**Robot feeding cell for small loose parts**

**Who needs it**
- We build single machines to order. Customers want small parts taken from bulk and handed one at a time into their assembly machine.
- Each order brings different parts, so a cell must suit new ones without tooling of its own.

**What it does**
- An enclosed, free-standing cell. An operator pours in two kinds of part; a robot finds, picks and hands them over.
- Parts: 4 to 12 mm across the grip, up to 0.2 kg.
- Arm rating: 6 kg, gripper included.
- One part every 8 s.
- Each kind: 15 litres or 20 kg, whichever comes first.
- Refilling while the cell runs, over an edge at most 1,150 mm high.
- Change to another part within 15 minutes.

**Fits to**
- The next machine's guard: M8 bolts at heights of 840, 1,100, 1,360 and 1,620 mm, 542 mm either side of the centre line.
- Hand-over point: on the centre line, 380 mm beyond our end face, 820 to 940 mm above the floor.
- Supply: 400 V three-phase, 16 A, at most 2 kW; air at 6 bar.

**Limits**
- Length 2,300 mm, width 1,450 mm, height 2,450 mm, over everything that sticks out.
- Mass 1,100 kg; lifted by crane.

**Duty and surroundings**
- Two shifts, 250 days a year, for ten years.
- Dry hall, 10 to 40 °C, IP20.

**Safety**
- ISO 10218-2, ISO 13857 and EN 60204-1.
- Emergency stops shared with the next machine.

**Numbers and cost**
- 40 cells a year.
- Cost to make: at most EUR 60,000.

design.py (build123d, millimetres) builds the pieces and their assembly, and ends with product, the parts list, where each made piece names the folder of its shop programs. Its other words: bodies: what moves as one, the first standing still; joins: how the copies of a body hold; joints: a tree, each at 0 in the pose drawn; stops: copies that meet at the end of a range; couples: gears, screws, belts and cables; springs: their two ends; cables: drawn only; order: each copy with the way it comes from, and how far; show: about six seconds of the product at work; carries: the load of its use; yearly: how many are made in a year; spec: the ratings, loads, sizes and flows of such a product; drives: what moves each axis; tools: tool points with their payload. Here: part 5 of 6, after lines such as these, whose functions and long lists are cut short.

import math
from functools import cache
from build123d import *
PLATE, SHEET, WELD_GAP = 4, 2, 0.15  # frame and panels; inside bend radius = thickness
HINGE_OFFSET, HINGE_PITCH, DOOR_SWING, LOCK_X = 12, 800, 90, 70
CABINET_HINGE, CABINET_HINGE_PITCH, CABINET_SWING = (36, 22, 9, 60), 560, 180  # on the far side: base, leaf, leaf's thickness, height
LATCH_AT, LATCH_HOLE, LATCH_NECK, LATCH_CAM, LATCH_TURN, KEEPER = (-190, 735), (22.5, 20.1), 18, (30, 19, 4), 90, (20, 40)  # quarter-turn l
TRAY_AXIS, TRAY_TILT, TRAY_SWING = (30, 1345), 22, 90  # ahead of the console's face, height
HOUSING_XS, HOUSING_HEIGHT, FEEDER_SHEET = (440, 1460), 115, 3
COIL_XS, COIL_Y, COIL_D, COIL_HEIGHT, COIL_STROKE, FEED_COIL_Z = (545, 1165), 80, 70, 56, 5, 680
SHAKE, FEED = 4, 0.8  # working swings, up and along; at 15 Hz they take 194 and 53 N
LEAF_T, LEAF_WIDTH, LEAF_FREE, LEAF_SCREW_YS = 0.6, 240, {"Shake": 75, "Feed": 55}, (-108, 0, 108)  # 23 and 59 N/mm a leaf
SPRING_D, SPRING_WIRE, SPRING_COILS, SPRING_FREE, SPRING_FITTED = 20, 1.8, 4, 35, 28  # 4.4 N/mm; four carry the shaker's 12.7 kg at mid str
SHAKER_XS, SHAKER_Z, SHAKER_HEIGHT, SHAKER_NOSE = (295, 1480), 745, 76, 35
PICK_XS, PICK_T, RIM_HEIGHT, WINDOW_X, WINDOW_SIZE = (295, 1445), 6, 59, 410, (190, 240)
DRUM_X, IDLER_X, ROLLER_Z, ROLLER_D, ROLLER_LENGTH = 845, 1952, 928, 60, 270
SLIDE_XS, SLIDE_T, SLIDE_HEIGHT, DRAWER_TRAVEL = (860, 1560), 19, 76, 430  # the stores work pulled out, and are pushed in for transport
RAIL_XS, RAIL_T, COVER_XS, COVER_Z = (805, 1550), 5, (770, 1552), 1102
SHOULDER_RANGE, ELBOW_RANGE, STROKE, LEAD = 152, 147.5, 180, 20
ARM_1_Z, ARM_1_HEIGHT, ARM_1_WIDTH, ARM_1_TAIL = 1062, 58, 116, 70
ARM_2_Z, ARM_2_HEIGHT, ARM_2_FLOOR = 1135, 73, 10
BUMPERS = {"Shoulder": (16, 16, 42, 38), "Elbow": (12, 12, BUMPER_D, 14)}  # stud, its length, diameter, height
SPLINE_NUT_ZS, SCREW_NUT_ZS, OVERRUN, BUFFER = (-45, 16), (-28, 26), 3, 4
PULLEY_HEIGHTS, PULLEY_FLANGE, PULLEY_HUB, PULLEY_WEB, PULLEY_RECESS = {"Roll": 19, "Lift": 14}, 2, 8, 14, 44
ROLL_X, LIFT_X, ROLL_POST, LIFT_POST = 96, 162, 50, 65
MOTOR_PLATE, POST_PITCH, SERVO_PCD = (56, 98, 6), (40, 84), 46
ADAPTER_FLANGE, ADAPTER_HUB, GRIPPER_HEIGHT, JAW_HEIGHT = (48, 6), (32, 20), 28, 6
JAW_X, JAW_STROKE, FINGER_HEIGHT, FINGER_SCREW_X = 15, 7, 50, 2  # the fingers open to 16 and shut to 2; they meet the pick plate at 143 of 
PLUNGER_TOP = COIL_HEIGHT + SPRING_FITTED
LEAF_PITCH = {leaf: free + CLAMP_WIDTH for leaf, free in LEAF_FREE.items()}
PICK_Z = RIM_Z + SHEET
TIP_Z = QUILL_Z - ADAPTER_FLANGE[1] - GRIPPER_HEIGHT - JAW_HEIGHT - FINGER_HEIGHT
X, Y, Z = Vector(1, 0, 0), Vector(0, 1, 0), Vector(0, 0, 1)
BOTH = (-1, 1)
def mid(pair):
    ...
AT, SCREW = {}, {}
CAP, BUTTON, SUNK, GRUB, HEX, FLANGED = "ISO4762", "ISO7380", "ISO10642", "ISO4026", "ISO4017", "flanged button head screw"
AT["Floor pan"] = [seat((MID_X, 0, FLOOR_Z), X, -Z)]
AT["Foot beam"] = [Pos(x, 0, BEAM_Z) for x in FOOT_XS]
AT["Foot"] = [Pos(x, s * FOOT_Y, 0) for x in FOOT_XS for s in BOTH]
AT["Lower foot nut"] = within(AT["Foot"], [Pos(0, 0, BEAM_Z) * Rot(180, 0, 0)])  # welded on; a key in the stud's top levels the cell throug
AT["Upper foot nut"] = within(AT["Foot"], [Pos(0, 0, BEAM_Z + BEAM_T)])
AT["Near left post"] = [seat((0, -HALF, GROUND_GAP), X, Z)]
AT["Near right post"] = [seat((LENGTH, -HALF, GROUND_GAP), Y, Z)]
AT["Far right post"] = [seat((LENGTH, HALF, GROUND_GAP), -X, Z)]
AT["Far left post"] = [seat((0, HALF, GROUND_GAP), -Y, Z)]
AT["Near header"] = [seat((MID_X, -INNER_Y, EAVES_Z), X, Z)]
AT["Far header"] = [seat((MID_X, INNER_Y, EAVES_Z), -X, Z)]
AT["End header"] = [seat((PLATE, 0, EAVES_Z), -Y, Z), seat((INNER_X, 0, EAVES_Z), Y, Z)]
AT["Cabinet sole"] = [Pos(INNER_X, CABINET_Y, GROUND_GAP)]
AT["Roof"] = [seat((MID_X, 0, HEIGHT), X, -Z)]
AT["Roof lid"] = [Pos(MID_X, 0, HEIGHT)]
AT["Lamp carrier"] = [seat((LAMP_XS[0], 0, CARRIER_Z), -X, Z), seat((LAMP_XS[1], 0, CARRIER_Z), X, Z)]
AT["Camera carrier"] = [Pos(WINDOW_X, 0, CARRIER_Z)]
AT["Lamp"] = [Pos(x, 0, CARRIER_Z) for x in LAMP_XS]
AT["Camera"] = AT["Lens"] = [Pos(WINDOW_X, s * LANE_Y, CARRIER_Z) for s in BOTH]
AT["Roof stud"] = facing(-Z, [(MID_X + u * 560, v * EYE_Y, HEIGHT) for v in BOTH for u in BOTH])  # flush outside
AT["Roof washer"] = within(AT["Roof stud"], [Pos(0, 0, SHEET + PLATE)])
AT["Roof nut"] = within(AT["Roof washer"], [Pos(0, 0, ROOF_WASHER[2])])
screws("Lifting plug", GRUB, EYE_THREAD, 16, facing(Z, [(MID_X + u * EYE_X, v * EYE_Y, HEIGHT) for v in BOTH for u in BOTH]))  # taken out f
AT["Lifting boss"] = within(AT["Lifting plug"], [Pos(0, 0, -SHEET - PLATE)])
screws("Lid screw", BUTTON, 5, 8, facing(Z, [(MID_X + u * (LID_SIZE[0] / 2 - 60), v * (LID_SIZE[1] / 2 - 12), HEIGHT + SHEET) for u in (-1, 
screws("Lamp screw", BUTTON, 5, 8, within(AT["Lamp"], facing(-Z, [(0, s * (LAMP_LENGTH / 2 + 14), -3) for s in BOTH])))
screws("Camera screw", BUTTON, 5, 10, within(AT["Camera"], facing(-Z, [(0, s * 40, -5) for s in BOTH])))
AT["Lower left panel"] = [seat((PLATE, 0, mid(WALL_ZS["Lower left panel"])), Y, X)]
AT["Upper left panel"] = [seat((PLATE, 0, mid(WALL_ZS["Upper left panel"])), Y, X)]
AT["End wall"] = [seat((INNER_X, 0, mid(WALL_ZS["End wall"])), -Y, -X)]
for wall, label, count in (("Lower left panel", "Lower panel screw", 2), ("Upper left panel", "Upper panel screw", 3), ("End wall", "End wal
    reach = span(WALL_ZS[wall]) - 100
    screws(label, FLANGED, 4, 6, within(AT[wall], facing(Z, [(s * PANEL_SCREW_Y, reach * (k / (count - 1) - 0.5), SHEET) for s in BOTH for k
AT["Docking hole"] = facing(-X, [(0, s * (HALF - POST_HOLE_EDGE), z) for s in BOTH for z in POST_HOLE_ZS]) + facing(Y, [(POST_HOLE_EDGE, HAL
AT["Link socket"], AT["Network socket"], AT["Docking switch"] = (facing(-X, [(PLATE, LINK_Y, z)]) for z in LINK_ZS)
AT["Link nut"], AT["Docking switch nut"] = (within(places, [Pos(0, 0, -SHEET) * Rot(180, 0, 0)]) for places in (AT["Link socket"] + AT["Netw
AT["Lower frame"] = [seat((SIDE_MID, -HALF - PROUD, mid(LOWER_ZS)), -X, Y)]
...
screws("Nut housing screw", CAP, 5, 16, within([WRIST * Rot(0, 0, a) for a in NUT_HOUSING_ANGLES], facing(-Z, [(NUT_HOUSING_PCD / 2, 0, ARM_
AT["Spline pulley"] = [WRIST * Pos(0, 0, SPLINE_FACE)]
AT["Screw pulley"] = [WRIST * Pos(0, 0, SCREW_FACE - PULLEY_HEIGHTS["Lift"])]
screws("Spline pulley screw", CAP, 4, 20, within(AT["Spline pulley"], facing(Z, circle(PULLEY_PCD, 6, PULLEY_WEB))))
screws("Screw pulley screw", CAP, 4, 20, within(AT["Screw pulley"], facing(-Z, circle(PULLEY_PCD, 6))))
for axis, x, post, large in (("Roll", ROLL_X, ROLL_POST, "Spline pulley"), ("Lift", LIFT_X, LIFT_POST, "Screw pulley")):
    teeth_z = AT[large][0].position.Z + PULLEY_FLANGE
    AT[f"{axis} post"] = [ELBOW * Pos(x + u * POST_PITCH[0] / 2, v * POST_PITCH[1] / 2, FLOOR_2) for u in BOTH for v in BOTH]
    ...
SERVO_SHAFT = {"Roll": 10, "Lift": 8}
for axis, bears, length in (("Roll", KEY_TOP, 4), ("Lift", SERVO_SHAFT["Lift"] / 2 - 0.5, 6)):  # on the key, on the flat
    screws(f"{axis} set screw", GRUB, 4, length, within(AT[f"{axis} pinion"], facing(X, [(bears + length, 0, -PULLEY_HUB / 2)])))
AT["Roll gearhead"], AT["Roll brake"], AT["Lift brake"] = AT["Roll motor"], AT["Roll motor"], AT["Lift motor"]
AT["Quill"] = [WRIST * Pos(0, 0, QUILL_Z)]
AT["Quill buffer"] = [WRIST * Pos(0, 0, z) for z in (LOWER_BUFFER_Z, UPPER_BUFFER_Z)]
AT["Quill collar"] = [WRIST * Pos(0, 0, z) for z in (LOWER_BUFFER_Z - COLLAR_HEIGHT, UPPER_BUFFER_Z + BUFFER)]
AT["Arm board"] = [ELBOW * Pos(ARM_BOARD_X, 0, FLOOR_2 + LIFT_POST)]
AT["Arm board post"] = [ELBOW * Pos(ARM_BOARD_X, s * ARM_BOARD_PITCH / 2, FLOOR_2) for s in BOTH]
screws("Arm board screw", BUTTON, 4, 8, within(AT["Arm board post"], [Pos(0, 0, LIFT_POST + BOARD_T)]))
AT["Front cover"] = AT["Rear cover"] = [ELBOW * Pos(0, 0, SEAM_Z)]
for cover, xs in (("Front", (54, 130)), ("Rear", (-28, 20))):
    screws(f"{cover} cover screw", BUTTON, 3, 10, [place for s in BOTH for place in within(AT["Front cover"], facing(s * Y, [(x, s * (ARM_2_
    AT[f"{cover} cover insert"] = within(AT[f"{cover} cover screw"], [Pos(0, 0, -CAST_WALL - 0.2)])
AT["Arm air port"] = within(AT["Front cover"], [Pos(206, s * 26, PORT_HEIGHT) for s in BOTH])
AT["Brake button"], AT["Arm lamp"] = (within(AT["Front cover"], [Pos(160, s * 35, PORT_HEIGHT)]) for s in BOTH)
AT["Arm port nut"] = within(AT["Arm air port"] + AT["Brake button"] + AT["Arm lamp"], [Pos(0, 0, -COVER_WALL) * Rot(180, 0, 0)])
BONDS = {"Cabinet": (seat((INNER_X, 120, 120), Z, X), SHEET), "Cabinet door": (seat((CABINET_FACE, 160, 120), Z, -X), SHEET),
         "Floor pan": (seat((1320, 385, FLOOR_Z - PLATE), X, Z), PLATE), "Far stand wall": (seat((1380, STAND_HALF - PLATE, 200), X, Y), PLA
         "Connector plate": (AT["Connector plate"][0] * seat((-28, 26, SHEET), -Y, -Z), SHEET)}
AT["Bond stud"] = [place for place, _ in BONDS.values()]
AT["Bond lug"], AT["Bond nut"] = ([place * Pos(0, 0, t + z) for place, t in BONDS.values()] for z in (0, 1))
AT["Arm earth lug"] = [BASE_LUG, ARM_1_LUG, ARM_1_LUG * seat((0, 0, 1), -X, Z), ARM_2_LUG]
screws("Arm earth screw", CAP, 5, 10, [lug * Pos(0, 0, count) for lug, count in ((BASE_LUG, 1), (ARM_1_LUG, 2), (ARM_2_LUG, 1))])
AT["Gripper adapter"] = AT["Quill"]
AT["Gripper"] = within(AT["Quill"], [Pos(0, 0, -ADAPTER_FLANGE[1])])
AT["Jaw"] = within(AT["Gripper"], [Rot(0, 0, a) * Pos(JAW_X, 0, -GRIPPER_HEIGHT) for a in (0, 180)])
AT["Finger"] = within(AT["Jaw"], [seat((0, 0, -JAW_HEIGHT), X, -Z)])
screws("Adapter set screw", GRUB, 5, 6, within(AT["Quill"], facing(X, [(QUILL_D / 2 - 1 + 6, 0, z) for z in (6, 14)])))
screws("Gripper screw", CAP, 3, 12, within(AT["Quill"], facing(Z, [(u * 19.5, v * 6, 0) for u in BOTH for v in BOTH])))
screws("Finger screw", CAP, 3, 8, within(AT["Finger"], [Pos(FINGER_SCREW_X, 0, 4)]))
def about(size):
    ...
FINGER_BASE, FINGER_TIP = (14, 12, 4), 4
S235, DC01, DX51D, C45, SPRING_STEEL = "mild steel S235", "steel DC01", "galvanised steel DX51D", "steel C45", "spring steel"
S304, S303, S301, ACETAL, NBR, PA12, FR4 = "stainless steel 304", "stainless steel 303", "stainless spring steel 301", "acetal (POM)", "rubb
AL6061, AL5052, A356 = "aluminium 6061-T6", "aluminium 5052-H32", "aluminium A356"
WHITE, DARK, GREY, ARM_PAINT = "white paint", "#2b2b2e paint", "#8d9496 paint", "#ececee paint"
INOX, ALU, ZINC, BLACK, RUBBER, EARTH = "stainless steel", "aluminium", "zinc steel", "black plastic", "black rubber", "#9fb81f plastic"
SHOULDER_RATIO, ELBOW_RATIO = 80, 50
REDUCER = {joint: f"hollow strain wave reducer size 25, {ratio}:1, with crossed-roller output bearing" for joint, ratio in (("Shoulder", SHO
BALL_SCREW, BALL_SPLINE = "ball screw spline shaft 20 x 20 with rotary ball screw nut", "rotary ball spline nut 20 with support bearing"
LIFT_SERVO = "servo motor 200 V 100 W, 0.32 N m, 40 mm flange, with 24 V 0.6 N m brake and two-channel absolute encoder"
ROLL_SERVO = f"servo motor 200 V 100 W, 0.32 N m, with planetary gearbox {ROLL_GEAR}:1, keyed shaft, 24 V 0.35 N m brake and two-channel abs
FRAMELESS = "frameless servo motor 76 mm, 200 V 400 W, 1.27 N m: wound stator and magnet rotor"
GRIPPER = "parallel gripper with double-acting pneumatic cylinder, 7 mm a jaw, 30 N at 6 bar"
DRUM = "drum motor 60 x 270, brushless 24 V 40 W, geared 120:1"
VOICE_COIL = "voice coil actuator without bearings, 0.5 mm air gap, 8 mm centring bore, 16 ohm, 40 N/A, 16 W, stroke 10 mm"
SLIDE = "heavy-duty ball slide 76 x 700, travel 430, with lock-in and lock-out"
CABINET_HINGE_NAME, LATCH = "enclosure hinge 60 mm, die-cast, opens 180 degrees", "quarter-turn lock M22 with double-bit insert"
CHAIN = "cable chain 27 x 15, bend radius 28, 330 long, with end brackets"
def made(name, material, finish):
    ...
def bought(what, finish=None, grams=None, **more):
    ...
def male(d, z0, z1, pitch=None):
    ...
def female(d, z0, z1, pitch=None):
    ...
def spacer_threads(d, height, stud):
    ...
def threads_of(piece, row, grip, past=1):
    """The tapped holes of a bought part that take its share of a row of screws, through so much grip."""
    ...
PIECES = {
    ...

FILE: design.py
    "Cabinet leaf stud": bought("STUD M4x10"),
    "Cabinet leaf nut": bought("ISO4032 M4"),
    "Latch housing": bought(LATCH, "white plastic", 30, threads=[male(22, 0, -LATCH_NECK, 1.5)]),
    "Latch insert": bought(LATCH, ZINC, 20, threads=threads_of("Latch insert", "Latch screw", 0.5)),
    "Latch cam": bought("bevelled steel cam 30 mm for a quarter-turn lock, 8 mm square hole", ZINC, 20),
    "Latch nut": bought("lock nut M22 x 1.5", ZINC, 8, threads=[female(22, 0, 5, 1.5)]),
    "DIN rail": bought("DIN rail 35 x 7.5, 600 long", ZINC, 200),
    "Earth lug": bought("ring cable lug M5, 4 mm2", "brass", 2),
    "Bond lug": bought("ring cable lug M5, 4 mm2", "brass", 2),
    "Bond stud": bought("STUD M5x12"),
    "Bond nut": bought("ISO4032 M5"),
    "Main breaker": bought(GEAR["Main breaker"][6], "light grey plastic", GEAR["Main breaker"][5]),
    "Branch breaker": bought(GEAR["Branch breaker"][6], "light grey plastic", GEAR["Branch breaker"][5]),
    "Contactor": bought(GEAR["Contactor"][6], "light grey plastic", GEAR["Contactor"][5]),
    "Power supply": bought(GEAR["Power supply"][6], "light grey plastic", GEAR["Power supply"][5]),
    "Drive breaker": bought(GEAR["Drive breaker"][6], "light grey plastic", GEAR["Drive breaker"][5]),
    "Drive supply": bought(GEAR["Drive supply"][6], "light grey plastic", GEAR["Drive supply"][5]),
    "Safety PLC": bought(GEAR["Safety PLC"][6], "light grey plastic", GEAR["Safety PLC"][5]),
    "Vision PC": bought(GEAR["Vision PC"][6], "light grey plastic", GEAR["Vision PC"][5]),
    "Network switch": bought(GEAR["Network switch"][6], "light grey plastic", GEAR["Network switch"][5]),
    "Belt driver": bought(GEAR["Belt driver"][6], "light grey plastic", GEAR["Belt driver"][5]),
    "Terminals": bought(GEAR["Terminals"][6], "light grey plastic", GEAR["Terminals"][5]),
    "Earth terminal": bought(GEAR["Earth terminal"][6], EARTH, GEAR["Earth terminal"][5]),
    "Main switch": bought("main switch 4-pole 400 V 25 A, lockable", "#c0181e plastic", 180, threads=[male(22, 0, -14, 1)]),
    "Mains gland": bought("cable gland M25 with strain relief", "grey plastic", 18, threads=[male(25, 0, -10, 1.5)]),
    "Gland nut": bought("lock nut M25 x 1.5", "grey plastic", 5, threads=[female(25, 0, 6, 1.5)]),
    "Socket nut": bought("lock nut M25 x 1.5", "grey plastic", 5, threads=[female(25, 0, 6, 1.5)]),
    "Link socket": bought("keyed circular socket with plug M25, 18 pins, for safety and handshake signals", "aluminium", 110, threads=[male(25, 0, -12, 1.5)]),
    "Network socket": bought("RJ45 bulkhead socket M25 with cap", BLACK, 25, threads=[male(25, 0, -12, 1.5)]),
    "Link nut": bought("lock nut M25 x 1.5", "grey plastic", 5, threads=[female(25, 0, 6, 1.5)]),
    "Docking switch": bought("coded RFID safety switch M18 x 1, 24 V, two safe outputs", BLACK, 60, threads=[male(18, 0, -30, 1)]),
    "Docking switch nut": bought("lock nut M18 x 1", "brass", 5, threads=[female(18, 0, 4, 1)]),
    # Stand
    "Base plate": made("Base plate", S235, GREY),
    "Stand rib": made("Stand rib", S235, GREY),
    "Deck": made("Deck", S235, GREY),
    "Pedestal foot": made("Pedestal foot", S235, GREY),
    "Pedestal tube": made("Pedestal tube", S235, GREY),
    "Pedestal tie": made("Pedestal tie", S235, GREY),
    "Pedestal top": made("Pedestal top", S235, GREY),
    "Near stand wall": made("Near stand wall", S235, GREY),
    "Far stand wall": made("Far stand wall", S235, GREY),
    "Cage": made("Cage", DC01, GREY),
    "Cable tray": made("Cable tray", DC01, GREY),
    "Controller": bought("robot controller 230 V 1500 VA, four servo stages, dynamic brakes and fan; safety board PL d with SS1, torque off, and safely limited axis positions, speed and zones", "#303034 paint", 11000),
    "Air unit": bought("air unit G1/4: filter, regulator 6 bar, dump valve 24 V, pressure switch", "grey plastic", 900),
    "Gripper valve": bought("solenoid valve 5/2, 24 V 1 W", "grey plastic", 150),
    "Air inlet": bought("lockable shut-off and venting hand valve with quick coupling DN 7.2, bulkhead M18 x 1, for 8 mm tube", "brass", 140, threads=[male(18, 0, -20, 1)]),
    "Air inlet nut": bought("lock nut M18 x 1", "brass", 5, threads=[female(18, 0, 4, 1)]),
    # Feeders
    "Feeder housing": made("Feeder housing", S304, INOX),
    "Shaker frame": made("Shaker frame", AL5052, ALU),
    "Rim": made("Rim", AL5052, ALU),
    "Rim divider": made("Rim divider", AL5052, ALU),
    "Pick plate": made("Pick plate", ACETAL, "#dfe4e2 plastic"),
    "Feeder foot": made("Feeder foot", S304, INOX),
    "Carriage": made("Carriage", AL5052, ALU),
    "Bulkhead": made("Bulkhead", AL5052, ALU),
    "Coil bracket": made("Coil bracket", S304, INOX),
    "Shake leaf": {**made("Shake leaf", S301, INOX), "flexible": True},
    "Feed leaf": {**made("Feed leaf", S301, INOX), "flexible": True},
    "Leaf strip": made("Leaf strip", S304, INOX),
    "Leaf spacer": made("Leaf spacer", AL6061, ALU),
    "Shaker spring": made("Shaker spring", SPRING_STEEL, "blackened steel"),
    "Feeder board": made("Feeder board", FR4, "green plastic"),
    "Bulkhead grommet": bought("rubber grommet 16 x 3", RUBBER, 2, material="rubber EPDM"),
    "Feeder socket": bought("keyed M12 hybrid panel socket, 24 V 12 A and bus, Pg 9 neck", ZINC, 45, threads=[male(15.2, 0, -11, 1.41)]),
    "Feeder socket nut": bought("lock nut Pg 9", "brass", 4, threads=[female(15.2, 0, 4, 1.41)]),
    "Voice coil": bought(VOICE_COIL, BLACK, 950, threads=threads_of("Voice coil", "Coil screw", FEEDER_SHEET)),
    "Coil plunger": bought(VOICE_COIL, "steel", 330, threads=[female(6, PLUNGER_TOP, PLUNGER_TOP - 13)]),
    "Feed coil": bought(VOICE_COIL, BLACK, 950, threads=threads_of("Feed coil", "Feed coil screw", FEEDER_SHEET)),
    "Feed plunger": bought(VOICE_COIL, "steel", 330, threads=[female(6, PLUNGER_TOP, PLUNGER_TOP - 13)]),
    "Board spacer": bought("hex spacer M3 x 10", "brass", 2, threads=spacer_threads(3, 10, 5)),
    "Backlight": bought("LED backlight 190 x 240, 24 V 12 W", "white plastic", 650, threads=threads_of("Backlight", "Backlight screw", FEEDER_SHEET)),
    # Stores
    "Near trough side": made("Near trough side", S304, INOX),
    "Far trough side": made("Far trough side", S304, INOX),
    "Trough end": made("Trough end", S304, INOX),
    "Trough back": made("Trough back", S304, INOX),
    "Belt bed": made("Belt bed", S304, INOX),
    "Belt guard": made("Belt guard", S304, INOX),
    "Drawer flag": made("Drawer flag", S304, INOX),
    "Skirt": made("Skirt", S304, INOX),
    "Flap bar": made("Flap bar", S304, INOX),
    "Flap strip": made("Flap strip", S304, INOX),
    "Take-up plate": made("Take-up plate", S304, INOX),
    "Jack block": made("Jack block", S304, INOX),
    "Chain arm": made("Chain arm", S304, INOX),
    "Store rail": made("Store rail", S304, INOX),
    "Upright": made("Upright", S304, INOX),
    "Store cover": made("Store cover", S304, INOX),
    "Flap": made("Flap", NBR, RUBBER),
    "Idler tube": made("Idler tube", AL6061, ALU),
    "Idler cap": made("Idler cap", AL6061, ALU),
    "Idler axle": made("Idler axle", S303, INOX),
    "Idler inner ring": bought("BEARING 6001"),
    "Idler outer ring": bought("BEARING 6001"),
    "Drum axle": bought(DRUM, INOX, 1700, threads=threads_of("Drum axle", "Drum screw", SHEET, 0)),
    "Drum shell": bought(DRUM, INOX, 1300),
    "Store belt": bought("polyurethane conveyor belt 264 x 2400, with a laced joint", RUBBER, 1500, material="TPU"),
    "Slide rail": bought(SLIDE, ZINC, 1900, threads=threads_of("Slide rail", "Slide screw", RAIL_T, -0.5)),
    "Slide runner": bought(SLIDE, ZINC, 1200),
    "Cable chain": bought(CHAIN, BLACK, 60, material="PA6"),
    "Chain end": bought(CHAIN, BLACK, 10, material="PA6", threads=threads_of("Chain end", "Chain end screw", SHEET)),
    "Level sensor": bought("photoelectric distance sensor 24 V", BLACK, 20),
    "Drawer sensor": bought("inductive sensor M12 x 1, 24 V", "brass", 25, threads=[male(12, 0, -18, 1)]),
    # Arm
    "Base": made("Base", A356, ARM_PAINT),
    "Inner arm": made("Inner arm", A356, ARM_PAINT),
    "Outer arm": made("Outer arm", A356, ARM_PAINT),
    "Connector plate": made("Connector plate", DC01, ARM_PAINT),
    "Arm cap": made("Arm cap", AL5052, ARM_PAINT),
    "Arm hatch": made("Arm hatch", AL5052, ARM_PAINT),
    "Front cover": made("Front cover", PA12, ARM_PAINT),
    "Rear cover": made("Rear cover", PA12, ARM_PAINT),
    "Motor housing": made("Motor housing", AL6061, ALU),
    "End bell": made("End bell", AL6061, ALU),
    "Nut housing": made("Nut housing", AL6061, ALU),
    "Gripper adapter": made("Gripper adapter", AL6061, ALU),
    "Finger": made("Finger", AL6061, ALU),
    "Rotor shaft": made("Rotor shaft", C45, "blackened steel"),
    "Cable tube": made("Cable tube", S304, INOX),
    "Tube guide": made("Tube guide", ACETAL, "white plastic"),
    "Spline pulley": made("Spline pulley", AL6061, ALU),
    "Screw pulley": made("Screw pulley", AL6061, ALU),
    "Roll pinion": made("Roll pinion", AL6061, ALU),
    "Lift pinion": made("Lift pinion", AL6061, ALU),
    "Motor plate": made("Motor plate", AL6061, ALU),
    "Arm board": made("Arm board", FR4, "green plastic"),
    "Base washer": bought("ISO7089 M8"),
    "Base dowel": bought("ISO2338 6x20"),
    "Power socket": bought("keyed circular socket with plug M25, 18 pins 250 V 10 A", "aluminium", 110, threads=[male(25, 0, -12, 1.5)]),
    "Signal socket": bought("keyed circular socket with plug M25, 24 pins", "aluminium", 100, threads=[male(25, 0, -12, 1.5)]),
    "Base air port": bought("bulkhead push-in union for 4 mm tube", "white plastic", 9, threads=[male(10, 0, -10, 1)]),
    "Arm air port": bought("bulkhead push-in union for 4 mm tube", "white plastic", 9, threads=[male(10, 0, -10, 1)]),
    "Brake button": bought("push button 10 mm 24 V 1 A", "white plastic", 6, threads=[male(10, 0, -10, 1)]),
    "Arm lamp": bought("LED indicator lamp 10 mm 24 V", "white plastic", 6, threads=[male(10, 0, -10, 1)]),
    "Base port nut": bought("lock nut M10 x 1", "brass", 2, threads=[female(10, 0, 3, 1)]),
    "Arm port nut": bought("lock nut M10 x 1", "brass", 2, threads=[female(10, 0, 3, 1)]),
    "Battery": bought("encoder back-up battery 3.6 V, not rechargeable, in holder with fuse", BLACK, 30, threads=threads_of("Battery", "Battery screw", SHEET)),
    "Arm earth lug": bought("ring cable lug M5, 1.5 mm2", "brass", 2),
    "Stator": bought(FRAMELESS, "copper", 480),
    "Rotor": bought(FRAMELESS, "blackened steel", 185),
    "Rotor inner ring": bought("ball bearing 6806-2RS, 30 x 42 x 7", "steel", 11),
    "Rotor outer ring": bought("ball bearing 6806-2RS, 30 x 42 x 7", "steel", 15),
    "Wave spring": bought("wave spring washer for a 42 mm bearing seat, 3.5 high free, 60 N at 2", "blackened steel", 2, material=SPRING_STEEL),
    "Shaft seal": bought("shaft seal 30 x 40 x 5", RUBBER, 5, material=NBR),
    "Encoder ring": bought("magnetic code ring 40 x 28", "steel", 22),
    "Encoder head": bought("absolute encoder read head 19 bit, two channels for safe position, 5 V", "green plastic", 14),
    "Reducer O-ring": bought("ORING 78x1.5"),
    "Shoulder circular spline": bought(REDUCER["Shoulder"], "steel", 480),
    "Shoulder bearing outer ring": bought(REDUCER["Shoulder"], "steel", 520),
    "Shoulder bearing inner ring": bought(REDUCER["Shoulder"], "steel", 430, threads=threads_of("Shoulder bearing inner ring", "Output screw", 8)),
    "Shoulder flexspline": bought(REDUCER["Shoulder"], "steel", 60),
    "Shoulder wave generator": bought(REDUCER["Shoulder"], "steel", 165, threads=threads_of("Shoulder wave generator", "Wave set screw", 0, -0.5)),
    "Shoulder tube seal": bought(REDUCER["Shoulder"], RUBBER, 3, material=NBR),
    "Shoulder output seal": bought(REDUCER["Shoulder"], RUBBER, 8, material=NBR),
    "Elbow circular spline": bought(REDUCER["Elbow"], "steel", 480),
    "Elbow bearing outer ring": bought(REDUCER["Elbow"], "steel", 520),
    "Elbow bearing inner ring": bought(REDUCER["Elbow"], "steel", 430, threads=threads_of("Shoulder bearing inner ring", "Output screw", 8)),
    "Elbow flexspline": bought(REDUCER["Elbow"], "steel", 60),
    "Elbow wave generator": bought(REDUCER["Elbow"], "steel", 165, threads=threads_of("Shoulder wave generator", "Wave set screw", 0, -0.5)),
    "Elbow tube seal": bought(REDUCER["Elbow"], RUBBER, 3, material=NBR),
    "Elbow output seal": bought(REDUCER["Elbow"], RUBBER, 8, material=NBR),
    "Shoulder bumper": bought("stop pin 42 x 38: tempered 20 mm core with M16 stud and collar, in an 11 mm polyurethane sleeve", "#e4e4e0 plastic", 200, material="steel 42CrMo4",
                              threads=[male(BUMPERS["Shoulder"][0], 0, -BUMPERS["Shoulder"][1])]),
    "Elbow bumper": bought("steel stop pin 32 x 14 with M12 stud and collar, in a 6 mm polyurethane sleeve", BLACK, 60, material="steel C45", threads=[male(BUMPERS["Elbow"][0], 0, -BUMPERS["Elbow"][1])]),
    "Quill": bought(BALL_SCREW, "chrome", 480),
    "Screw nut ring": bought(BALL_SCREW, "steel", 230),
    "Screw nut": bought(BALL_SCREW, "steel", 350, threads=threads_of("Screw nut", "Screw pulley screw", PULLEY_WEB, 3)),
    "Spline nut ring": bought(BALL_SPLINE, "steel", 270),
    "Spline nut": bought(BALL_SPLINE, "steel", 420, threads=threads_of("Spline nut", "Spline pulley screw", PULLEY_WEB, 3)),
    "Quill collar": bought("steel clamp collar 20 x 32 x 9 with screw", "steel", 34),
    "Quill buffer": bought("polyurethane buffer ring 20 x 30 x 4, 90 Shore A, self-adhesive", RUBBER, 2, material="TPU"),
    "Roll gearhead": bought(ROLL_SERVO, "aluminium", 280, threads=threads_of("Roll gearhead", "Roll motor screw", MOTOR_PLATE[2])),
    "Roll motor": bought(ROLL_SERVO, BLACK, 370),
    "Roll brake": bought(ROLL_SERVO, "aluminium", 190),
    "Roll encoder": bought(ROLL_SERVO, BLACK, 50),
    "Roll shaft": bought(ROLL_SERVO, "steel", 70),
    "Lift motor": bought(LIFT_SERVO, BLACK, 320, threads=threads_of("Lift motor", "Lift motor screw", MOTOR_PLATE[2])),
    "Lift brake": bought(LIFT_SERVO, "aluminium", 200),
    "Lift encoder": bought(LIFT_SERVO, BLACK, 50),
    "Lift shaft": bought(LIFT_SERVO, "steel", 110),
    "Roll belt": bought("high-torque toothed belt HTD 460-5M-15, working pull 450 N", RUBBER, 28, material="rubber CR"),
    "Lift belt": bought("toothed belt HTD 315-5M-9", RUBBER, 15, material="rubber CR"),
    "Roll post": bought("hex spacer M4 x 50", ZINC, 17, threads=spacer_threads(4, ROLL_POST, 8)),
    "Lift post": bought("hex spacer M4 x 65", ZINC, 21, threads=spacer_threads(4, LIFT_POST, 8)),
    "Arm board post": bought("hex spacer M4 x 65", ZINC, 21, threads=spacer_threads(4, LIFT_POST, 8)),
    "Front cover insert": bought("INSERT M3x6"),
    "Rear cover insert": bought("INSERT M3x6"),
    "Gripper": bought(GRIPPER, "aluminium", 70, threads=threads_of("Gripper", "Gripper screw", ADAPTER_FLANGE[1])),
    "Jaw": bought(GRIPPER, "steel", 12, threads=threads_of("Jaw", "Finger screw", FINGER_BASE[2])),
    **{name: bought(f"CLINCH M{d}") for name, d in NUT_SIZE.items()},
    **{name: bought(f"{standard} M{d}x{length}") for name, (standard, d, length) in SCREW.items() if standard != FLANGED},
    **{name: bought(f"{standard} M{d} x {length}", ZINC, round(d * d * length / 100, 1), threads=[male(d, 0, -length)]) for name, (standard, d, length) in SCREW.items() if standard == FLANGED},
}

# ---------------------------------------------------------------- product: bodies and joins
def every(*names):
    return [f"{name}-{k + 1}" for name in names for k in range(len(AT[name]))]


def half(k, *names, parts=2):
    """The copies of the first (0) or second (1) lane, door or module; or of one of more parts."""
    return [copy for name in names for n in [len(AT[name]) // parts] for copy in every(name)[k * n : (k + 1) * n]]


def share(name, groups, key):
    """The copies of a row that sit on one of several pieces."""
    return [copy for copy, own in zip(every(name), [own for own, places in groups.items() for _ in places]) if own == key]


def clamps(k, long=(), short=()):
    """The strips, spacers and screws of some leaf clamps of a lane: 0 and 1 hold the shake leaves, 2 and 3 the feed leaves."""
    strips, spacers, count = half(k, "Leaf strip"), half(k, "Leaf spacer"), len(LEAF_SCREW_YS)
    bolts = [copy for row, own in (("Long leaf screw", long), ("Short leaf screw", short)) for n in own for copy in half(k, row)[count * n : count * (n + 1)]]
    return [strips[n] for n in long] + [strips[len(LONG_CLAMPS) + n] for n in short], [spacers[n] for n in long], bolts


def pairs(first, second, how):
    """Joins each of the first copies to its share of the second."""
    count = max(len(first), len(second))
    return [[first[k * len(first) // count], second[k * len(second) // count], how] for k in range(count)]


def xyz(point):
    return [round(v, 3) + 0 for v in (point.position if isinstance(point, Location) else point)]


SIDES = ("near", "far")
TROUGH_PARTS = ("Near trough side", "Far trough side", "Trough end", "Trough back", "Belt bed", "Skirt", "Flap bar", "Flap", "Flap strip", "Flap screw", "Level sensor", "Level sensor screw",
                "Drum axle", "Drum screw", "Store belt", "Idler axle", "Idler inner ring", "Take-up plate", "Take-up screw", "Slide runner", "Runner screw", "Runner nut", "Flap nut",
                "Level sensor nut", "Belt guard", "Guard screw", "Guard nut", "Drawer flag", "Jack block", "Jack screw", "Chain arm", "Chain end", "Chain end screw")
MODULE_FIXED = ("Motor housing", "End bell", "End bell screw", "Stator", "Shaft seal", "Rotor outer ring", "Wave spring", "Encoder head", "Tube guide", "Encoder screw", "Reducer O-ring", "Reducer screw")
MODULE_ROTOR = ("Rotor", "Rotor shaft", "Rotor inner ring", "Encoder ring", "Wave set screw")
BODIES = {
    "frame": ["Floor pan-1"],
    "shoulder rotor": half(0, *MODULE_ROTOR) + every("Shoulder wave generator"),
    "inner arm": every("Inner arm", "Arm cap", "Arm cap screw", "Arm hatch", "Arm hatch screw", "Cable tube", "Output screw", "Stop screw",
                       "Shoulder bearing inner ring", "Shoulder flexspline", "Elbow bearing inner ring", "Elbow flexspline", "Shoulder tube seal", "Elbow tube seal") + ["Shoulder bumper-2", "Arm earth lug-2", "Arm earth lug-3", "Arm earth screw-2"],
    "outer arm": half(1, *MODULE_FIXED) + ["Arm earth lug-4", "Arm earth screw-3"] + every(
        "Outer arm", "Elbow circular spline", "Elbow bearing outer ring", "Elbow output seal", "Elbow bumper", "Spline nut ring", "Spline ring screw", "Screw nut ring", "Screw ring screw", "Nut housing",
        "Nut housing screw", "Motor plate", "Roll gearhead", "Roll brake", "Lift brake", *[f"{axis} {part}" for axis in SERVO_SHAFT for part in ("post", "plate screw", "motor", "motor screw", "encoder", "belt")],
        "Arm board", "Arm board post", "Arm board screw", *[f"{end} cover{part}" for end in ("Front", "Rear") for part in ("", " screw", " insert")], "Arm air port", "Brake button", "Arm lamp", "Arm port nut"),
    "elbow rotor": half(1, *MODULE_ROTOR) + every("Elbow wave generator"),
    "spline nut": every("Spline nut", "Spline pulley", "Spline pulley screw"),
    "screw nut": every("Screw nut", "Screw pulley", "Screw pulley screw"),
    "roll pinion": every("Roll shaft", "Roll pinion", "Roll set screw"),
    "lift pinion": every("Lift shaft", "Lift pinion", "Lift set screw"),
    "quill": every("Quill", "Quill collar", "Quill buffer", "Gripper adapter", "Adapter set screw", "Gripper", "Gripper screw"),
    **{f"jaw {k + 1}": half(k, "Jaw", "Finger", "Finger screw") for k in (0, 1)},
    **{f"{side} drawer": half(k, *TROUGH_PARTS) + share("Cable clip", CLIPS, f"Chain arm-{k + 1}") for k, side in enumerate(SIDES)},
    **{f"{side} drum": half(k, "Drum shell") for k, side in enumerate(SIDES)},
    **{f"{side} idler": half(k, "Idler tube", "Idler cap", "Idler outer ring") for k, side in enumerate(SIDES)},
    **{f"{side} carriage": half(k, "Carriage", "Bulkhead", "Bulkhead screw", "Bulkhead nut", "Bulkhead grommet", "Voice coil", "Coil screw", "Feed plunger", "Feed plunger screw") + sum(clamps(k, short=range(4)), [])
       for k, side in enumerate(SIDES)},
    **{f"{side} shaker": half(k, "Shaker frame", "Coil plunger", "Plunger screw", "Backlight", "Backlight screw", "Pick plate", "Rim", "Rim divider", "Rim screw", "Rim nut", "Shaker grommet") + sum(clamps(k, long=(0, 1)), [])
       for k, side in enumerate(SIDES)},
    **{f"{side} door": half(k, "Door", "Door stile", "Door pane", "Door pane gasket", "Door pane bush", "Door pane screw", "Door pane nut", "Hinge leaf", "Hinge leaf screw",
                            "Lock target", "Lock target stud", "Lock target nut", "Door handle", "Door handle screw", "Door handle nut")
       for k, side in enumerate(("left", "right"))},
    "tray": every("Tray", "Pivot disc", "Pivot disc screw", "Tray handle", "Tray handle screw", "Tray handle nut"),
    "cabinet door": every("Cabinet door", "Cabinet seal", "Cabinet hinge leaf", "Cabinet leaf stud", "Cabinet leaf nut", "Latch housing", "Latch nut") + ["Bond stud-2", "Bond lug-2", "Bond nut-2"],
    "cabinet lock": every("Latch insert", "Latch cam", "Latch screw"),
}
POSTS = ("Near left post", "Near right post", "Far right post", "Far left post")
JOINS = [
    # MIG fillets on frame, stand and pedestal; TIG stitches on the troughs and feeders; spot welds under the roof and in the cabinet
    *pairs(every(*POSTS, "Foot beam", "Cabinet sole"), every("Floor pan"), "weld"),
    *pairs(every(*POSTS), every("Near header", "Far header"), "weld"),
    *pairs(every("Near left post", "Far left post", "Near right post", "Far right post"), every("End header"), "weld"),
    *pairs(every("Lifting boss"), every("Near header", "Far header"), "weld"),
    *pairs(every("Lower foot nut"), every("Foot beam"), "weld"),
    *pairs(every("Lamp carrier", "Camera carrier"), every("Roof"), "weld"),
    ["Corner strip-1", "End frame-1", "weld"],
    *pairs(every("Door stile"), every("Door"), "weld"),
    ["Latch keeper-1", "Cabinet-1", "weld"],
    *pairs(every("Cable tray"), every("Stand rib"), "weld"),
    *pairs(every("Near stand wall", "Far stand wall", "Stand rib"), every("Base plate"), "weld"),
    *[[rib, wall, "weld"] for rib in every("Stand rib") for wall in every("Near stand wall", "Far stand wall")],
    *pairs(every("Pedestal foot", "Pedestal tie", "Pedestal top"), every("Pedestal tube"), "weld"),
    *[join for side in ("Near", "Far") for part in ("Belt bed", "Trough back", "Trough end", "Flap bar") for join in pairs(every(f"{side} trough side"), every(part), "weld")],
    *[[f"{part}-{2 * k + n + 1}", f"{side} trough side-{k + 1}", "weld"] for part in ("Skirt", "Jack block") for k in (0, 1) for n, side in enumerate(("Near", "Far"))],
    *pairs(every("Trough back"), every("Trough end"), "weld"),
    *[join for part in ("Drawer flag", "Chain arm") for join in pairs(every(part), ["Far trough side-1", "Near trough side-2"], "weld")],
    *pairs(every("Feeder foot"), every("Feeder housing"), "weld"),
    *pairs(every("Rim divider"), every("Rim"), "weld"),
    *pairs(every("Bulkhead grommet"), every("Bulkhead")[::2], "snap"),
    *pairs(every("Idler cap"), every("Idler tube"), "press"),
    *pairs(every("Idler outer ring"), every("Idler cap"), "press"),
    *pairs(every("Idler inner ring"), every("Idler axle"), "press"),
    *[[copy, f"DIN rail-{GEAR[device][0] + 1}", "snap"] for device in GEAR for copy in every(device)],
    *pairs(every("Grommet")[:2], every("End wall"), "snap"),
    *pairs(every("Grommet")[2:], every("Deck"), "snap"),
    *[join for nut, (_, _, *sheets) in CLINCHED.items() for join in pairs(every(nut), every(*sheets), "press")],
    *pairs(every("Bond stud"), every(*BONDS), "press"),

    *pairs(every(*[f"{pane} gasket" for pane in PANES]), every("Window frame", "End frame", "Lower frame", "Door"), "glue"),
    ["Wall grommet-1", "Far stand wall-1", "snap"],
    ["Cabinet seal-1", "Cabinet door-1", "glue"],
    *pairs(every("Lower pane stud"), every("Lower frame"), "press"),
    *pairs(every("Roof stud"), every("Roof"), "press"),
    *pairs(every("Lock target stud"), every("Door"), "press"),
    *pairs(every("Cabinet leaf stud"), every("Cabinet door"), "press"),
    *pairs(every("Access plug"), every("Lower frame"), "snap"),
    *pairs(every("Housing plug"), every("Feeder housing"), "snap"),
    *pairs(every("Loom grommet"), every("Far header"), "snap"),
    *pairs(every("Camera grommet"), every("Camera carrier"), "snap"),
    *[[clip, sheet, "glue"] for sheet in CLIPS for clip in share("Cable clip", CLIPS, sheet)],
    ["Screen-1", "Panel PC-1", "glue"],
    ["Console grommet-1", "End frame-1", "snap"],
    *pairs(every("Housing grommet"), every("Feeder housing"), "snap"),
    *pairs(every("Shaker grommet"), every("Shaker frame"), "snap"),
    *pairs(every("Base dowel"), every("Pedestal top"), "press"),
    *pairs(every("Stator"), every("Motor housing"), "glue"),
    *pairs(every("Shaft seal"), every("Motor housing"), "press"),
    *pairs(every("Rotor"), every("Rotor shaft"), "glue"),
    *pairs(every("Encoder ring"), every("Rotor shaft"), "glue"),
    *pairs(every("Rotor inner ring"), every("Rotor shaft"), "press"),
    *pairs(every("Rotor outer ring")[::2], every("Motor housing"), "glue"),
    *pairs(every("Cable tube"), every("Shoulder bearing inner ring", "Elbow bearing inner ring"), "glue"),
    *pairs(every("Quill collar"), every("Quill"), "clamp"),
    *pairs(every("Quill buffer"), every("Quill collar"), "glue"),
    *[join for end in ("Front", "Rear") for join in pairs(every(f"{end} cover insert"), every(f"{end} cover"), "press")],
]


# ---------------------------------------------------------------- product: motion
def joint(name, kind, on, moves, at, axis, limits=None, **more):
    return {"name": name, "type": kind, "on": on, "moves": moves, "at": xyz(at), "axis": xyz(axis), **({"range": list(limits)} if limits else {}), **more}


def drive(name, fixed, moving, rated, peak, speed, **more):
    return {"joint": name, "by": [fixed, moving], "rated": rated, "peak": peak, "speed": speed, **more}


JOINTS = [
    joint("shoulder", "hinge", "frame", "inner arm", SHOULDER * Pos(0, 0, ARM_1_Z), Z, about(2 * SHOULDER_RANGE), after={"elbow": 110}),  # the safe zone lets the arm pass the posts only folded
    joint("elbow", "hinge", "inner arm", "outer arm", ELBOW * Pos(0, 0, ARM_2_Z), Z, about(2 * ELBOW_RANGE)),
    joint("roll", "hinge", "outer arm", "spline nut", AT["Spline nut"][0], Z, (-360, 360)),
    joint("lift", "slide", "spline nut", "quill", AT["Spline nut"][0], -Z, (-OVERRUN, STROKE + OVERRUN)),  # from buffer to buffer; it works from 0 to 180
    joint("shoulder rotor", "hinge", "frame", "shoulder rotor", MODULES[0], Z),
    joint("elbow rotor", "hinge", "outer arm", "elbow rotor", MODULES[1], Z),
    joint("screw nut", "hinge", "outer arm", "screw nut", AT["Screw nut"][0], Z),
    joint("roll pinion", "hinge", "outer arm", "roll pinion", AT["Roll motor"][0], Z),
    joint("lift pinion", "hinge", "outer arm", "lift pinion", AT["Lift motor"][0], Z),
    *[joint(f"jaw {k + 1}", "slide", "quill", f"jaw {k + 1}", AT["Jaw"][k], -s * X, (0, JAW_STROKE)) for k, s in enumerate(BOTH)],
    *[joint(f"{side} door", "hinge", "frame", f"{side} door", DOOR_AXES[k], -BOTH[k] * Z, (0, DOOR_SWING), holds_by="hand") for k, side in enumerate(("left", "right"))],
    joint("tray", "hinge", "frame", "tray", TRAY_PIVOT, Y, (-TRAY_TILT, TRAY_SWING - TRAY_TILT), holds_by=["Pivot base-1", "Pivot disc-1"]),
    joint("cabinet door", "hinge", "frame", "cabinet door", CABINET_AXIS, Z, (0, CABINET_SWING), holds_by="hand", after={"cabinet lock": LATCH_TURN}),
    joint("cabinet lock", "hinge", "cabinet door", "cabinet lock", AT["Latch cam"][0], X, (0, LATCH_TURN), holds_by=["Latch cam-1", "Latch keeper-1"]),  # the seal presses the cam on its keeper
]
STOPS = [
    *[{"joint": f"{side} door", "at": at, "between": between} for k, side in enumerate(("left", "right"))
      for at, between in ((0, [half(k, "Guard lock")[0], half(k, "Lock target")[0]]), (DOOR_SWING, [half(k, "Hinge base")[0], half(k, "Hinge leaf")[0]]))],
    {"joint": "lift", "at": -OVERRUN, "between": ["Quill buffer-1", "Spline nut-1"]},
    {"joint": "lift", "at": STROKE + OVERRUN, "between": ["Quill buffer-2", "Screw nut-1"]},
    {"joint": "tray", "at": -TRAY_TILT, "between": ["Tray-1", "Tray stop-1"]},
    {"joint": "tray", "at": TRAY_SWING - TRAY_TILT, "between": ["Pivot base-1", "Pivot disc-1"]},
    {"joint": "cabinet door", "at": 0, "between": ["Cabinet seal-1", "Cabinet-1"]},
    {"joint": "cabinet door", "at": CABINET_SWING, "between": ["Cabinet hinge leaf-1", "Cabinet hinge base-1"]},
    *[{"joint": "cabinet lock", "at": at, "between": ["Latch cam-1", "Latch housing-1"]} for at in (0, LATCH_TURN)],
]
COUPLES = [
    {"follows": "shoulder rotor", "drive": "shoulder", "ratio": -SHOULDER_RATIO, "between": every("Shoulder wave generator", "Shoulder flexspline"), "unit": True},
    {"follows": "elbow rotor", "drive": "elbow", "ratio": ELBOW_RATIO, "between": every("Elbow wave generator", "Elbow flexspline"), "unit": True},
    {"follows": "screw nut", "drive": "lift", "ratio": 360 / LEAD, "between": ["Screw nut-1", "Quill-1"], "unit": True},
    {"follows": "lift pinion", "drive": "screw nut", "between": ["Lift pinion-1", "Screw pulley-1"], "belt": "Lift belt-1"},
    {"follows": "roll pinion", "drive": "roll", "between": ["Roll pinion-1", "Spline pulley-1"], "belt": "Roll belt-1"},
]
# Motor torque x ratio x efficiency: 1.27 x 80 x 0.7, 1.27 x 50 x 0.7, 0.32 x 1.5 x 2 pi / 0.02 x 0.88, 0.32 x 15 x 0.85; speeds at 5000 rpm or less
DRIVES = [
    drive("shoulder", "Stator-1", "Rotor-1", 70, 178, 375),
    drive("elbow", "Stator-2", "Rotor-2", 44, 125, 570),
    drive("lift", "Lift motor-1", "Lift shaft-1", 130, 390, 1100, brake=True, **{"with": "roll"}),
    drive("roll", "Roll gearhead-1", "Roll shaft-1", 4, 12, 2000, brake=True),  # without its brake the load would screw the quill down through the stopped screw nut
    *[drive(f"jaw {k}", "Gripper-1", f"Jaw-{k}", 30, 30, 100) for k in (1, 2)],
]
SPRINGS = []
for k, side in enumerate(SIDES):
    slide = [half(k, "Slide rail")[0], half(k, "Slide runner")[0]]
    JOINTS += [
        joint(f"{side} drawer", "slide", "frame", f"{side} drawer", LANES[k] * Pos(mid(SLIDE_XS), 0, ROLLER_Z), -X, (0, DRAWER_TRAVEL), holds_by=slide),
        joint(f"{side} belt", "hinge", f"{side} drawer", f"{side} drum", AT["Drum axle"][k], -Y),
        joint(f"{side} idler", "hinge", f"{side} drawer", f"{side} idler", AT["Idler axle"][k], -Y),
        joint(f"{side} feed", "slide", "frame", f"{side} carriage", AT["Feed coil"][k], -X, (-COIL_STROKE, COIL_STROKE)),
        joint(f"{side} shaker", "slide", f"{side} carriage", f"{side} shaker", LANES[k] * Pos(mid(COIL_XS), 0, SHAKER_Z), Z, (-COIL_STROKE, COIL_STROKE)),
    ]
    STOPS += [{"joint": f"{side} drawer", "at": at, "between": slide} for at in (0, DRAWER_TRAVEL)]
    COUPLES += [{"follows": f"{side} idler", "drive": f"{side} belt", "between": half(k, "Idler tube", "Drum shell"), "belt": f"Store belt-{k + 1}"}]
    DRIVES += [drive(f"{side} belt", *half(k, "Drum axle", "Drum shell"), 5, 10, 150)]
    # Each coil gives 40 N at 1 A and 58 N at 24 V. The swings ring at 11 and 12 Hz and are driven at 15 to 20 Hz. The four upright coils alone throw the parts up to 6 mm high
    # (4 mm at 15 Hz: 3.6 g), which spreads and turns them. With the feed coil in step the parts hop toward the arm, and with it in opposition back from the rim's end.
    DRIVES += [drive(f"{side} shaker", half(k, "Voice coil")[0], half(k, "Coil plunger")[0], 160, 230, 380), drive(f"{side} feed", *half(k, "Feed coil", "Feed plunger"), 40, 58, 100)]
    SPRINGS += [{"copy": copy, "from": [f"{side} carriage", xyz(at)], "to": [f"{side} shaker", xyz(at * Pos(0, 0, SPRING_FITTED))]} for copy, at in zip(half(k, "Shaker spring"), AT["Shaker spring"][4 * k :])]
    # The leaf springs guide both swings and are clamped by screws at both ends: 300 and 570 MPa at the coils' stops, 240 and 90 at the working swings
    SPRINGS += [{"copy": copy, "from": [body, xyz(at * Pos(0, 0, LEAF_T / 2))], "to": [f"{side} carriage", xyz(at * Pos(LEAF_PITCH[leaf], 0, LEAF_T / 2))]}
                for leaf, body in (("Shake", f"{side} shaker"), ("Feed", "frame")) for copy, at in zip(half(k, f"{leaf} leaf"), AT[f"{leaf} leaf"][2 * k :])]


def swing(up, along):
    return {f"{side} {name}": value for side in SIDES for name, value in (("shaker", up), ("feed", along))}


# Meter and feed, throw the parts up, swing in, pick from the near plate, swing out, set the part down
SHOW = [
    {"move": {"elbow": 55, "near belt": 45, "far belt": 45, **swing(SHAKE, FEED)}, "seconds": 0.35},
    {"move": {"elbow": 110, "near belt": 90, "far belt": 90, **swing(-SHAKE, -FEED)}, "seconds": 0.35},
    {"move": {"shoulder": 45, "roll": 100, **swing(SHAKE, 0)}, "seconds": 0.35},
    {"move": {"shoulder": 90, "roll": 200, **swing(0, 0)}, "seconds": 0.35},
    {"move": {"shoulder": 103, "elbow": 88}, "seconds": 0.4},
    {"move": {"lift": TIP_Z - (PICK_Z + PICK_T) - 0.5}, "seconds": 0.5},
    {"move": {"jaw 1": JAW_STROKE - 1, "jaw 2": JAW_STROKE - 1}, "seconds": 0.2},
    {"move": {"lift": 0}, "seconds": 0.5},
    {"move": {"shoulder": 90, "elbow": 110}, "seconds": 0.3},
    {"move": {"shoulder": -55, "roll": -180}, "seconds": 1.0},
    {"move": {"shoulder": 0, "elbow": 0}, "seconds": 0.6},
    {"move": {"lift": 170}, "seconds": 0.4},
    {"move": {"jaw 1": 0, "jaw 2": 0}, "seconds": 0.2},
    {"move": {"lift": 0, "roll": 0}, "seconds": 0.5},
]


# ---------------------------------------------------------------- product: order of assembly
def put(names, way=Z, travel=300):
    return {"put": [names] if isinstance(names, str) else names, "from": xyz(way), "travel": travel}


def steer(names, *path):
    return {"put": [names] if isinstance(names, str) else names, "path": [xyz(move) for move in path]}


def group(name, *steps):
    return {"group": name, "steps": flat(steps)}


def flat(steps):
    return [step for item in steps for step in (item if isinstance(item, list) else [item])]


def fit(*rows, k=None, parts=2, sense=1, travel=None):
    """Puts in each row along its own axis; k: one half of the copies only."""
    steps = []
    for row in rows:
        ways = {}
        for copy, place in zip(every(row), AT[row]):
            if k is None or copy in half(k, row, parts=parts):
                ways.setdefault(tuple(xyz(sense * Plane(place).z_dir)), []).append(copy)
        steps += [put(names, way, travel or (SCREW[row][2] + 10 if row in SCREW else 40)) for way, names in ways.items()]
    return steps


def nutted(piece, k=None, parts=2, welded=()):
    """A sheet, what is welded to it, and the nuts and the earth stud that are pressed into it."""
    steps = [put(every(piece) if k is None else half(k, piece, parts=parts)), *welded]
    for nut, (_, _, *sheets) in CLINCHED.items():
        if piece in sheets:
            steps += fit(nut, k=sheets.index(piece) if len(sheets) > 1 else k, parts=parts, travel=10)
    if piece in BONDS:
        n, way = list(BONDS).index(piece) + 1, Plane(BONDS[piece][0]).z_dir
        steps += [put(f"Bond stud-{n}", -way, 20), put(f"Bond lug-{n}", way, 20), put(f"Bond nut-{n}", way, 20)]
    return steps


def readied(piece, way, travel):
    """A sheet gets its nuts on the bench, and is then put in."""
    return [group(piece.lower(), nutted(piece)), put(f"@{piece.lower()}", way, travel)]


def glazed(pane, k=None):
    return fit(f"{pane} gasket", pane, f"{pane} bush", f"{pane} screw", k=k)


def feeder(k):
    """Built on the bench. While a plunger's screw is tightened, an 8 mm pin through the carriage's floor or the bracket centres the plunger in its coil.
    The shaker frame goes on afterwards, and comes off again, without that screw being touched."""
    side, ends = SIDES[k], list(zip((2, 3), BOTH, half(k, "Feed leaf")))
    (tops, spacers, top_screws), (roots, _, root_screws) = clamps(k, long=(0, 1)), clamps(k, short=(0, 1))
    return flat([
        [group(f"bulkhead {n + 1}", nutted("Bulkhead", n, parts=4)) for n in (2 * k, 2 * k + 1)],
        group(f"{side} carriage", put(half(k, "Carriage")), [put(f"@bulkhead {n + 1}", Z, 70) for n in (2 * k, 2 * k + 1)], fit("Bulkhead screw", "Bulkhead grommet", k=k),
              [step for n, s, leaf in ends for strip, _, bolts in [clamps(k, short=[n])] for step in (put(leaf, s * X, 20), put(strip, s * X, 20), put(bolts, -s * X, 20))],
              [step for n, s, _ in ends for strip, spacer, _ in [clamps(k, long=[n])] for step in (put(spacer, s * X, 20), put(strip, -s * X, 20))],
              put(half(k, "Voice coil", "Coil plunger"), Z, 120), fit("Coil screw", "Shaker spring", k=k), put(tops, Z, 30), put(half(k, "Shake leaf"), -X, 30),
              steer(roots, -10 * Z, -25 * X, 300 * Y), put(root_screws, Z, 20), put(spacers, Z, 30), fit("Plunger screw", k=k)),
        group(f"{side} feed coil", nutted("Coil bracket", k), put(half(k, "Feed coil", "Feed plunger"), -X, 40), fit("Feed coil screw", k=k)),
        group(f"{side} shaker frame", nutted("Shaker frame", k), fit("Backlight", k=k, travel=100), fit("Backlight screw", "Shaker grommet", k=k)),
        group(f"{side} rim", put(half(k, "Rim")), put(half(k, "Rim divider"), Z, 70)),
        group(f"{side} feeder", nutted("Feeder housing", k), put(half(k, "Feeder foot"), -Z, 20), fit("Board spacer", "Feeder board", "Feeder board screw", "Housing grommet", k=k, travel=120),
              fit("Feeder socket", "Feeder socket nut", "Housing plug", k=k),
              put(f"@{side} carriage", Z, 120), [put(clamps(k, long=[n])[2], s * X, 35) for n, s, _ in ends],
              put(f"@{side} feed coil", Z, 130), fit("Bracket screw", k=k), steer(half(k, "Feed plunger screw"), -200 * X, 120 * Z),
              put(f"@{side} shaker frame", Z, 40), put(top_screws, Z, 35), put(f"@{side} rim", Z, 40), fit("Pick plate", k=k, travel=70), fit("Rim screw", k=k)),
        put(f"@{side} feeder"), fit("Feeder foot screw", k=k),
    ])


def store(k):
    side, two = SIDES[k], lambda *names: zip(BOTH, zip(*[half(k, name) for name in names]))
    return flat([
        group(f"{side} idler", put(half(k, "Idler tube")), fit("Idler cap", k=k, sense=-1), put(half(k, "Idler axle"), Y, 320),
              [put(list(rings), s * Y, 40) for s, rings in two("Idler inner ring", "Idler outer ring")], fit("Take-up plate", k=k, sense=-1)),
        group(f"{side} flap bar", nutted("Flap bar", k)), group(f"{side} belt guard", nutted("Belt guard", k)),
        group(f"{side} trough", nutted("Belt bed", k), put(half(k, "Near trough side"), -Y), put(half(k, "Far trough side"), Y),
              [put(list(skirt), -X, 1200) for _, skirt in two("Skirt")], put(half(k, "Trough back"), X, 100), put(half(k, "Trough end"), X), put(f"@{side} flap bar"), fit("Drawer flag", k=k),
              put(half(k, "Chain arm"), -BOTH[k] * Y, 40), fit("Jack block", "Jack screw", k=k),
              put(f"@{side} idler", -Z, 100), fit("Take-up screw", k=k), put(half(k, "Drum axle", "Drum shell"), -X, 100), fit("Drum screw", k=k),
              {"put": half(k, "Store belt"), "in_place": "threaded"},  # drawn round both rollers and laced
              put(f"@{side} belt guard", -Z, 40), fit("Guard screw", k=k),
              put(half(k, "Flap"), -X, 120), put(half(k, "Flap strip"), -X, 120), fit("Flap screw", "Level sensor", "Level sensor screw", k=k),
              [put(list(slide), s * Y, 40) for s, slide in two("Slide rail", "Slide runner")], fit("Runner screw", k=k),
              [put(list(rail), s * Y, 40) for s, rail in two("Store rail")], fit("Slide screw", "Upright", "Upright screw", "Drawer sensor", k=k),
              put(half(k, "Store cover"), Z, 60), fit("Store cover screw", k=k)),
        steer(f"@{side} trough", -520 * X, 1700 * Z), fit("Upright foot screw", "Feeder handle", "Feeder handle screw", k=k),
        steer(half(k, "Cable chain", "Chain end"), -100 * X, 1700 * Z), put(share("Cable way screw", WAY_SCREWS, f"Cable chain-{k + 1}"), Z, 16), fit("Chain end screw", k=k),
        put(share("Cable clip", CLIPS, f"Chain arm-{k + 1}"), -BOTH[k] * Y, 40),
    ])


def module(k):
    """A motor built up on its shaft, with the wave generator; then set in its link, where the rest of the reducer slides over it."""
    name, out = ("Shoulder", "Elbow")[k], (Z, -Z)[k]
    rings = list(zip(half(k, "Rotor inner ring"), half(k, "Rotor outer ring")))
    return flat([
        group(f"{name} rotor", put(half(k, "Rotor shaft")), put(half(k, "Rotor"), -out, 70), put(list(rings[0]), out, 40), put(list(rings[1]), -out, 30)),
        group(f"{name} motor", put(half(k, "Motor housing")), put(half(k, "Stator"), -out, 60), put(f"@{name} rotor", -out, 90), put(half(k, "Wave spring"), -out, 20),
              put(half(k, "End bell"), -out, 30), fit("End bell screw", k=k), put(half(k, "Shaft seal"), out, 30), put(f"{name} wave generator-1", out, 30), fit("Wave set screw", k=k),
              put(half(k, "Encoder ring"), -out, 20), put(half(k, "Encoder head"), -out, 20), put(half(k, "Tube guide"), -out, 20), fit("Encoder screw", k=k)),
        put(f"@{name} motor", out, 120), put(half(k, "Reducer O-ring"), out, 30), put(every(*[f"{name} {part}" for part in REDUCER_PARTS if part != "wave generator"]), out, 40), fit("Reducer screw", k=k),
        put(half(k, "Cable tube"), out, 130), fit("Elbow bumper") if k else put("Shoulder bumper-1", Z, 40),
    ])


def servo(axis, k, *cases):
    return flat([
        group(f"{axis} drive", put(every(f"{axis} motor", f"{axis} shaft", f"{axis} encoder", *cases)), put(half(k, "Motor plate"), -Z, 40), fit(f"{axis} motor screw"),
              put(every(f"{axis} pinion"), -Z, 40), fit(f"{axis} set screw")),
        put(f"@{axis} drive"), fit(f"{axis} plate screw"),
    ])


ROBOT_STEPS = flat([
    group("outer arm", put("Outer arm-1"), module(1), put("Arm earth lug-4", Z, 80), put("Arm earth screw-3", Z, 80),
          put(every("Spline nut ring", "Spline nut"), Z, 130), fit("Spline ring screw"), put("Spline pulley-1", Z, 80), fit("Spline pulley screw"),
          put("Roll belt-1", Z, 80), fit("Roll post", "Lift post", "Arm board post", travel=80), servo("Roll", 0, "Roll gearhead", "Roll brake"),
          group("screw pulley", put("Screw pulley-1"), put("Lift belt-1", Z, 30)),
          group("quill", put("Nut housing-1"), put(every("Quill", "Screw nut ring", "Screw nut"), Z, 200), fit("Screw ring screw"), put("@screw pulley", -Z, 180), fit("Screw pulley screw")),
          put("@quill", Z, 200), fit("Nut housing screw"), servo("Lift", 1, "Lift brake"),
          [put(f"Quill {part}-{n}", way, 50) for n, way in ((1, -Z), (2, Z)) for part in ("buffer", "collar")], fit("Arm board", "Arm board screw"),
          group("front cover", put("Front cover-1"), fit("Front cover insert", "Arm air port", "Brake button", "Arm lamp"), fit("Arm port nut")),
          group("rear cover", put("Rear cover-1"), fit("Rear cover insert")),
          put("@front cover"), put("@rear cover"), fit("Front cover screw", "Rear cover screw"),
          group("gripper", put(every("Gripper", "Jaw")), put("Gripper adapter-1", Z, 30), fit("Gripper screw", "Finger", "Finger screw")),
          put("@gripper", -Z, 40), fit("Adapter set screw"),
          group("inner arm", put("Inner arm-1"), fit("Stop screw"), put("Shoulder bumper-2", -Z, 40), [steer(copy, -15 * Z, -50 * X, -50 * Z) for copy in ("Arm earth lug-2", "Arm earth lug-3", "Arm earth screw-2")]),
          put("@inner arm", -Z, 60), fit("Output screw", k=1), put("Arm hatch-1", -Z, 20), fit("Arm hatch screw")),
    group("base", put("Base-1"), module(0), put("Arm earth lug-1", Z, 20), put("Arm earth screw-1", Z, 20),
          group("connector plate", nutted("Connector plate"), fit("Power socket", "Signal socket", "Socket nut", "Base air port", "Base port nut", "Battery", "Battery screw")),
          put("@connector plate", X, 40), fit("Connector plate screw")),
    fit("Base dowel"), put("@base", Z, 400), fit("Base washer", "Base screw", travel=400), put("@outer arm", Z, 15), fit("Output screw", k=0), fit("Arm cap", "Arm cap screw"),
])
ORDER = flat([
    nutted("Floor pan"), put(every("Foot beam"), -Z, 110), fit("Lower foot nut"), *[readied(piece, Z, 120) for piece in POSTS],
    put(every("Near header", "Far header"), Z, 120), [put(half(k, "Lifting boss"), -s * Y, 50) for k, s in enumerate(BOTH)], put(every("End header"), Z, 120), put("Cabinet sole-1", X, 50),
    put(every("Foot"), -Z, 100), fit("Upper foot nut", travel=80),
    steer("Sill duct-1", 30 * Z, -100 * Y, 2200 * Z), put(share("Cable way screw", WAY_SCREWS, "Sill duct-1"), Z, 16),
    steer("Riser duct-1", -100 * Y, -100 * X, 2000 * Z), put(share("Cable way screw", WAY_SCREWS, "Riser duct-1"), -Y, 16),
    steer(every("Loom grommet") + share("Cable clip", CLIPS, "Far header-1"), 30 * Z, -150 * Y, 200 * Z),
    group("lower frame", put("Lower frame-1"), fit("Lower pane stud", sense=-1), fit("Lower pane gasket", "Lower pane", "Lower pane bush", "Lower pane nut")), put("@lower frame", -Y, 100),
    fit("Lower frame screw", "Access plug", travel=70),
    readied("Window frame", -Y, 100), fit("Window frame screw"),
    group("end frame", nutted("End frame"), put("Corner strip-1", -X, 50), fit("Console grommet")), put("@end frame", X, 100), fit("End frame screw"),
    group("link panel", put("Lower left panel-1"), fit("Link socket", "Network socket", "Docking switch", "Link nut", "Docking switch nut", travel=60)),
    put("@link panel", X, 100), put("Upper left panel-1", X, 100), fit("Lower panel screw", "Upper panel screw", travel=100),
    group("end wall", nutted("End wall"), fit("Air inlet", "Air inlet nut")), steer("@end wall", -150 * X, 2200 * Z), steer(every("End wall screw"), -100 * X, 2200 * Z),
    group("pedestal", put("Pedestal foot-1"), put("Pedestal tube-1", Z, 50), put("Pedestal tie-1", Z, 120), put("Pedestal top-1", Z, 50)),
    group("stand", put("Base plate-1"), put(every("Stand rib"), Z, 30), put("Cable tray-1", X, 780), readied("Near stand wall", -Y, 150), readied("Far stand wall", Y, 150), put("@pedestal", -X, 330), fit("Pedestal screw"),
          put("Controller-1", -Y, 500), fit("Controller screw"), put("Cage-1", -Y, 100), fit("Cage screw", "Wall grommet", "Air unit", "Gripper valve", "Air screw")),
    steer("@stand", 45 * X, 2200 * Z), fit("Base plate screw"), group("deck", nutted("Deck")), steer("@deck", 70 * X, 250 * Z, -70 * X, 1600 * Z), fit("Deck screw", "Tie screw"), put(every("Grommet")[2:], Z, 20),
    feeder(0), feeder(1), store(0), store(1), ROBOT_STEPS,
    group("cabinet", nutted("Cabinet", welded=[put("Latch keeper-1", X, 50)])), put("@cabinet", X, 250), fit("Cabinet screw"), put(every("Grommet")[:2], X, 20), fit("Mounting spacer"),
    group("switchgear", nutted("Mounting plate"), fit("DIN rail", "DIN rail screw", *GEAR, "Earth lug", "Earth screw")), put("@switchgear", X, 200), fit("Mounting screw"),
    fit("Main switch", "Mains gland", travel=60), fit("Main switch nut", travel=55), fit("Gland nut", travel=15),
    group("cabinet door", nutted("Cabinet door"), fit("Cabinet leaf stud", sense=-1), put(every("Cabinet hinge base", "Cabinet hinge leaf"), Y, 30), fit("Cabinet leaf nut", "Cabinet seal"),
          put(every("Latch housing", "Latch insert"), X, 40), fit("Latch nut"), fit("Latch cam", sense=-1), fit("Latch screw")),
    put("@cabinet door", X, 70), fit("Cabinet hinge screw"),
    group("tray", nutted("Tray"), [put(half(k, "Pivot base", "Pivot disc"), s * Y, 30) for k, s in enumerate(BOTH)], fit("Pivot disc screw", "Tray handle", "Tray handle screw")),
    group("console", put("Console-1"), [steer(every("Console nut")[k::2], 10 * X, -100 * s * Z, -100 * X) for k, s in enumerate(BOTH)], steer(every("Cheek nut"), -20 * X, 100 * Z, -200 * X),
          put(every("Panel PC", "Screen"), X, 80), fit("Panel PC screw"), fit("Button", travel=60), put(every("Stop collar", "Stop button"), X, 60), fit("Button nut", travel=55),
          put(every("Near cheek", "Far cheek"), X, 50), fit("Cheek screw"), put("@tray", X, 250), fit("Pivot base screw", "Tray stop", "Tray stop screw")),
    put("@console", X, 100), fit("Console screw"), glazed("Side pane"), glazed("End pane"),
    fit("Guard lock", sense=-1), fit("Guard lock screw"),
    *[[group(f"door {k + 1}", nutted("Door", k, welded=[put(half(k, "Door stile"), -Y, 60)]), fit("Lock target stud", k=k, sense=-1),
             put(half(k, "Hinge base", "Hinge leaf"), s * X, 50), fit("Hinge leaf screw", k=k), put(half(k, "Lock target"), -Y, 60), fit("Lock target nut", k=k, travel=60),
             fit("Door handle", "Door handle screw", k=k), glazed("Door pane", k)), put(f"@door {k + 1}", Y, 100), *fit("Hinge base screw", k=k)] for k, s in enumerate(BOTH)],
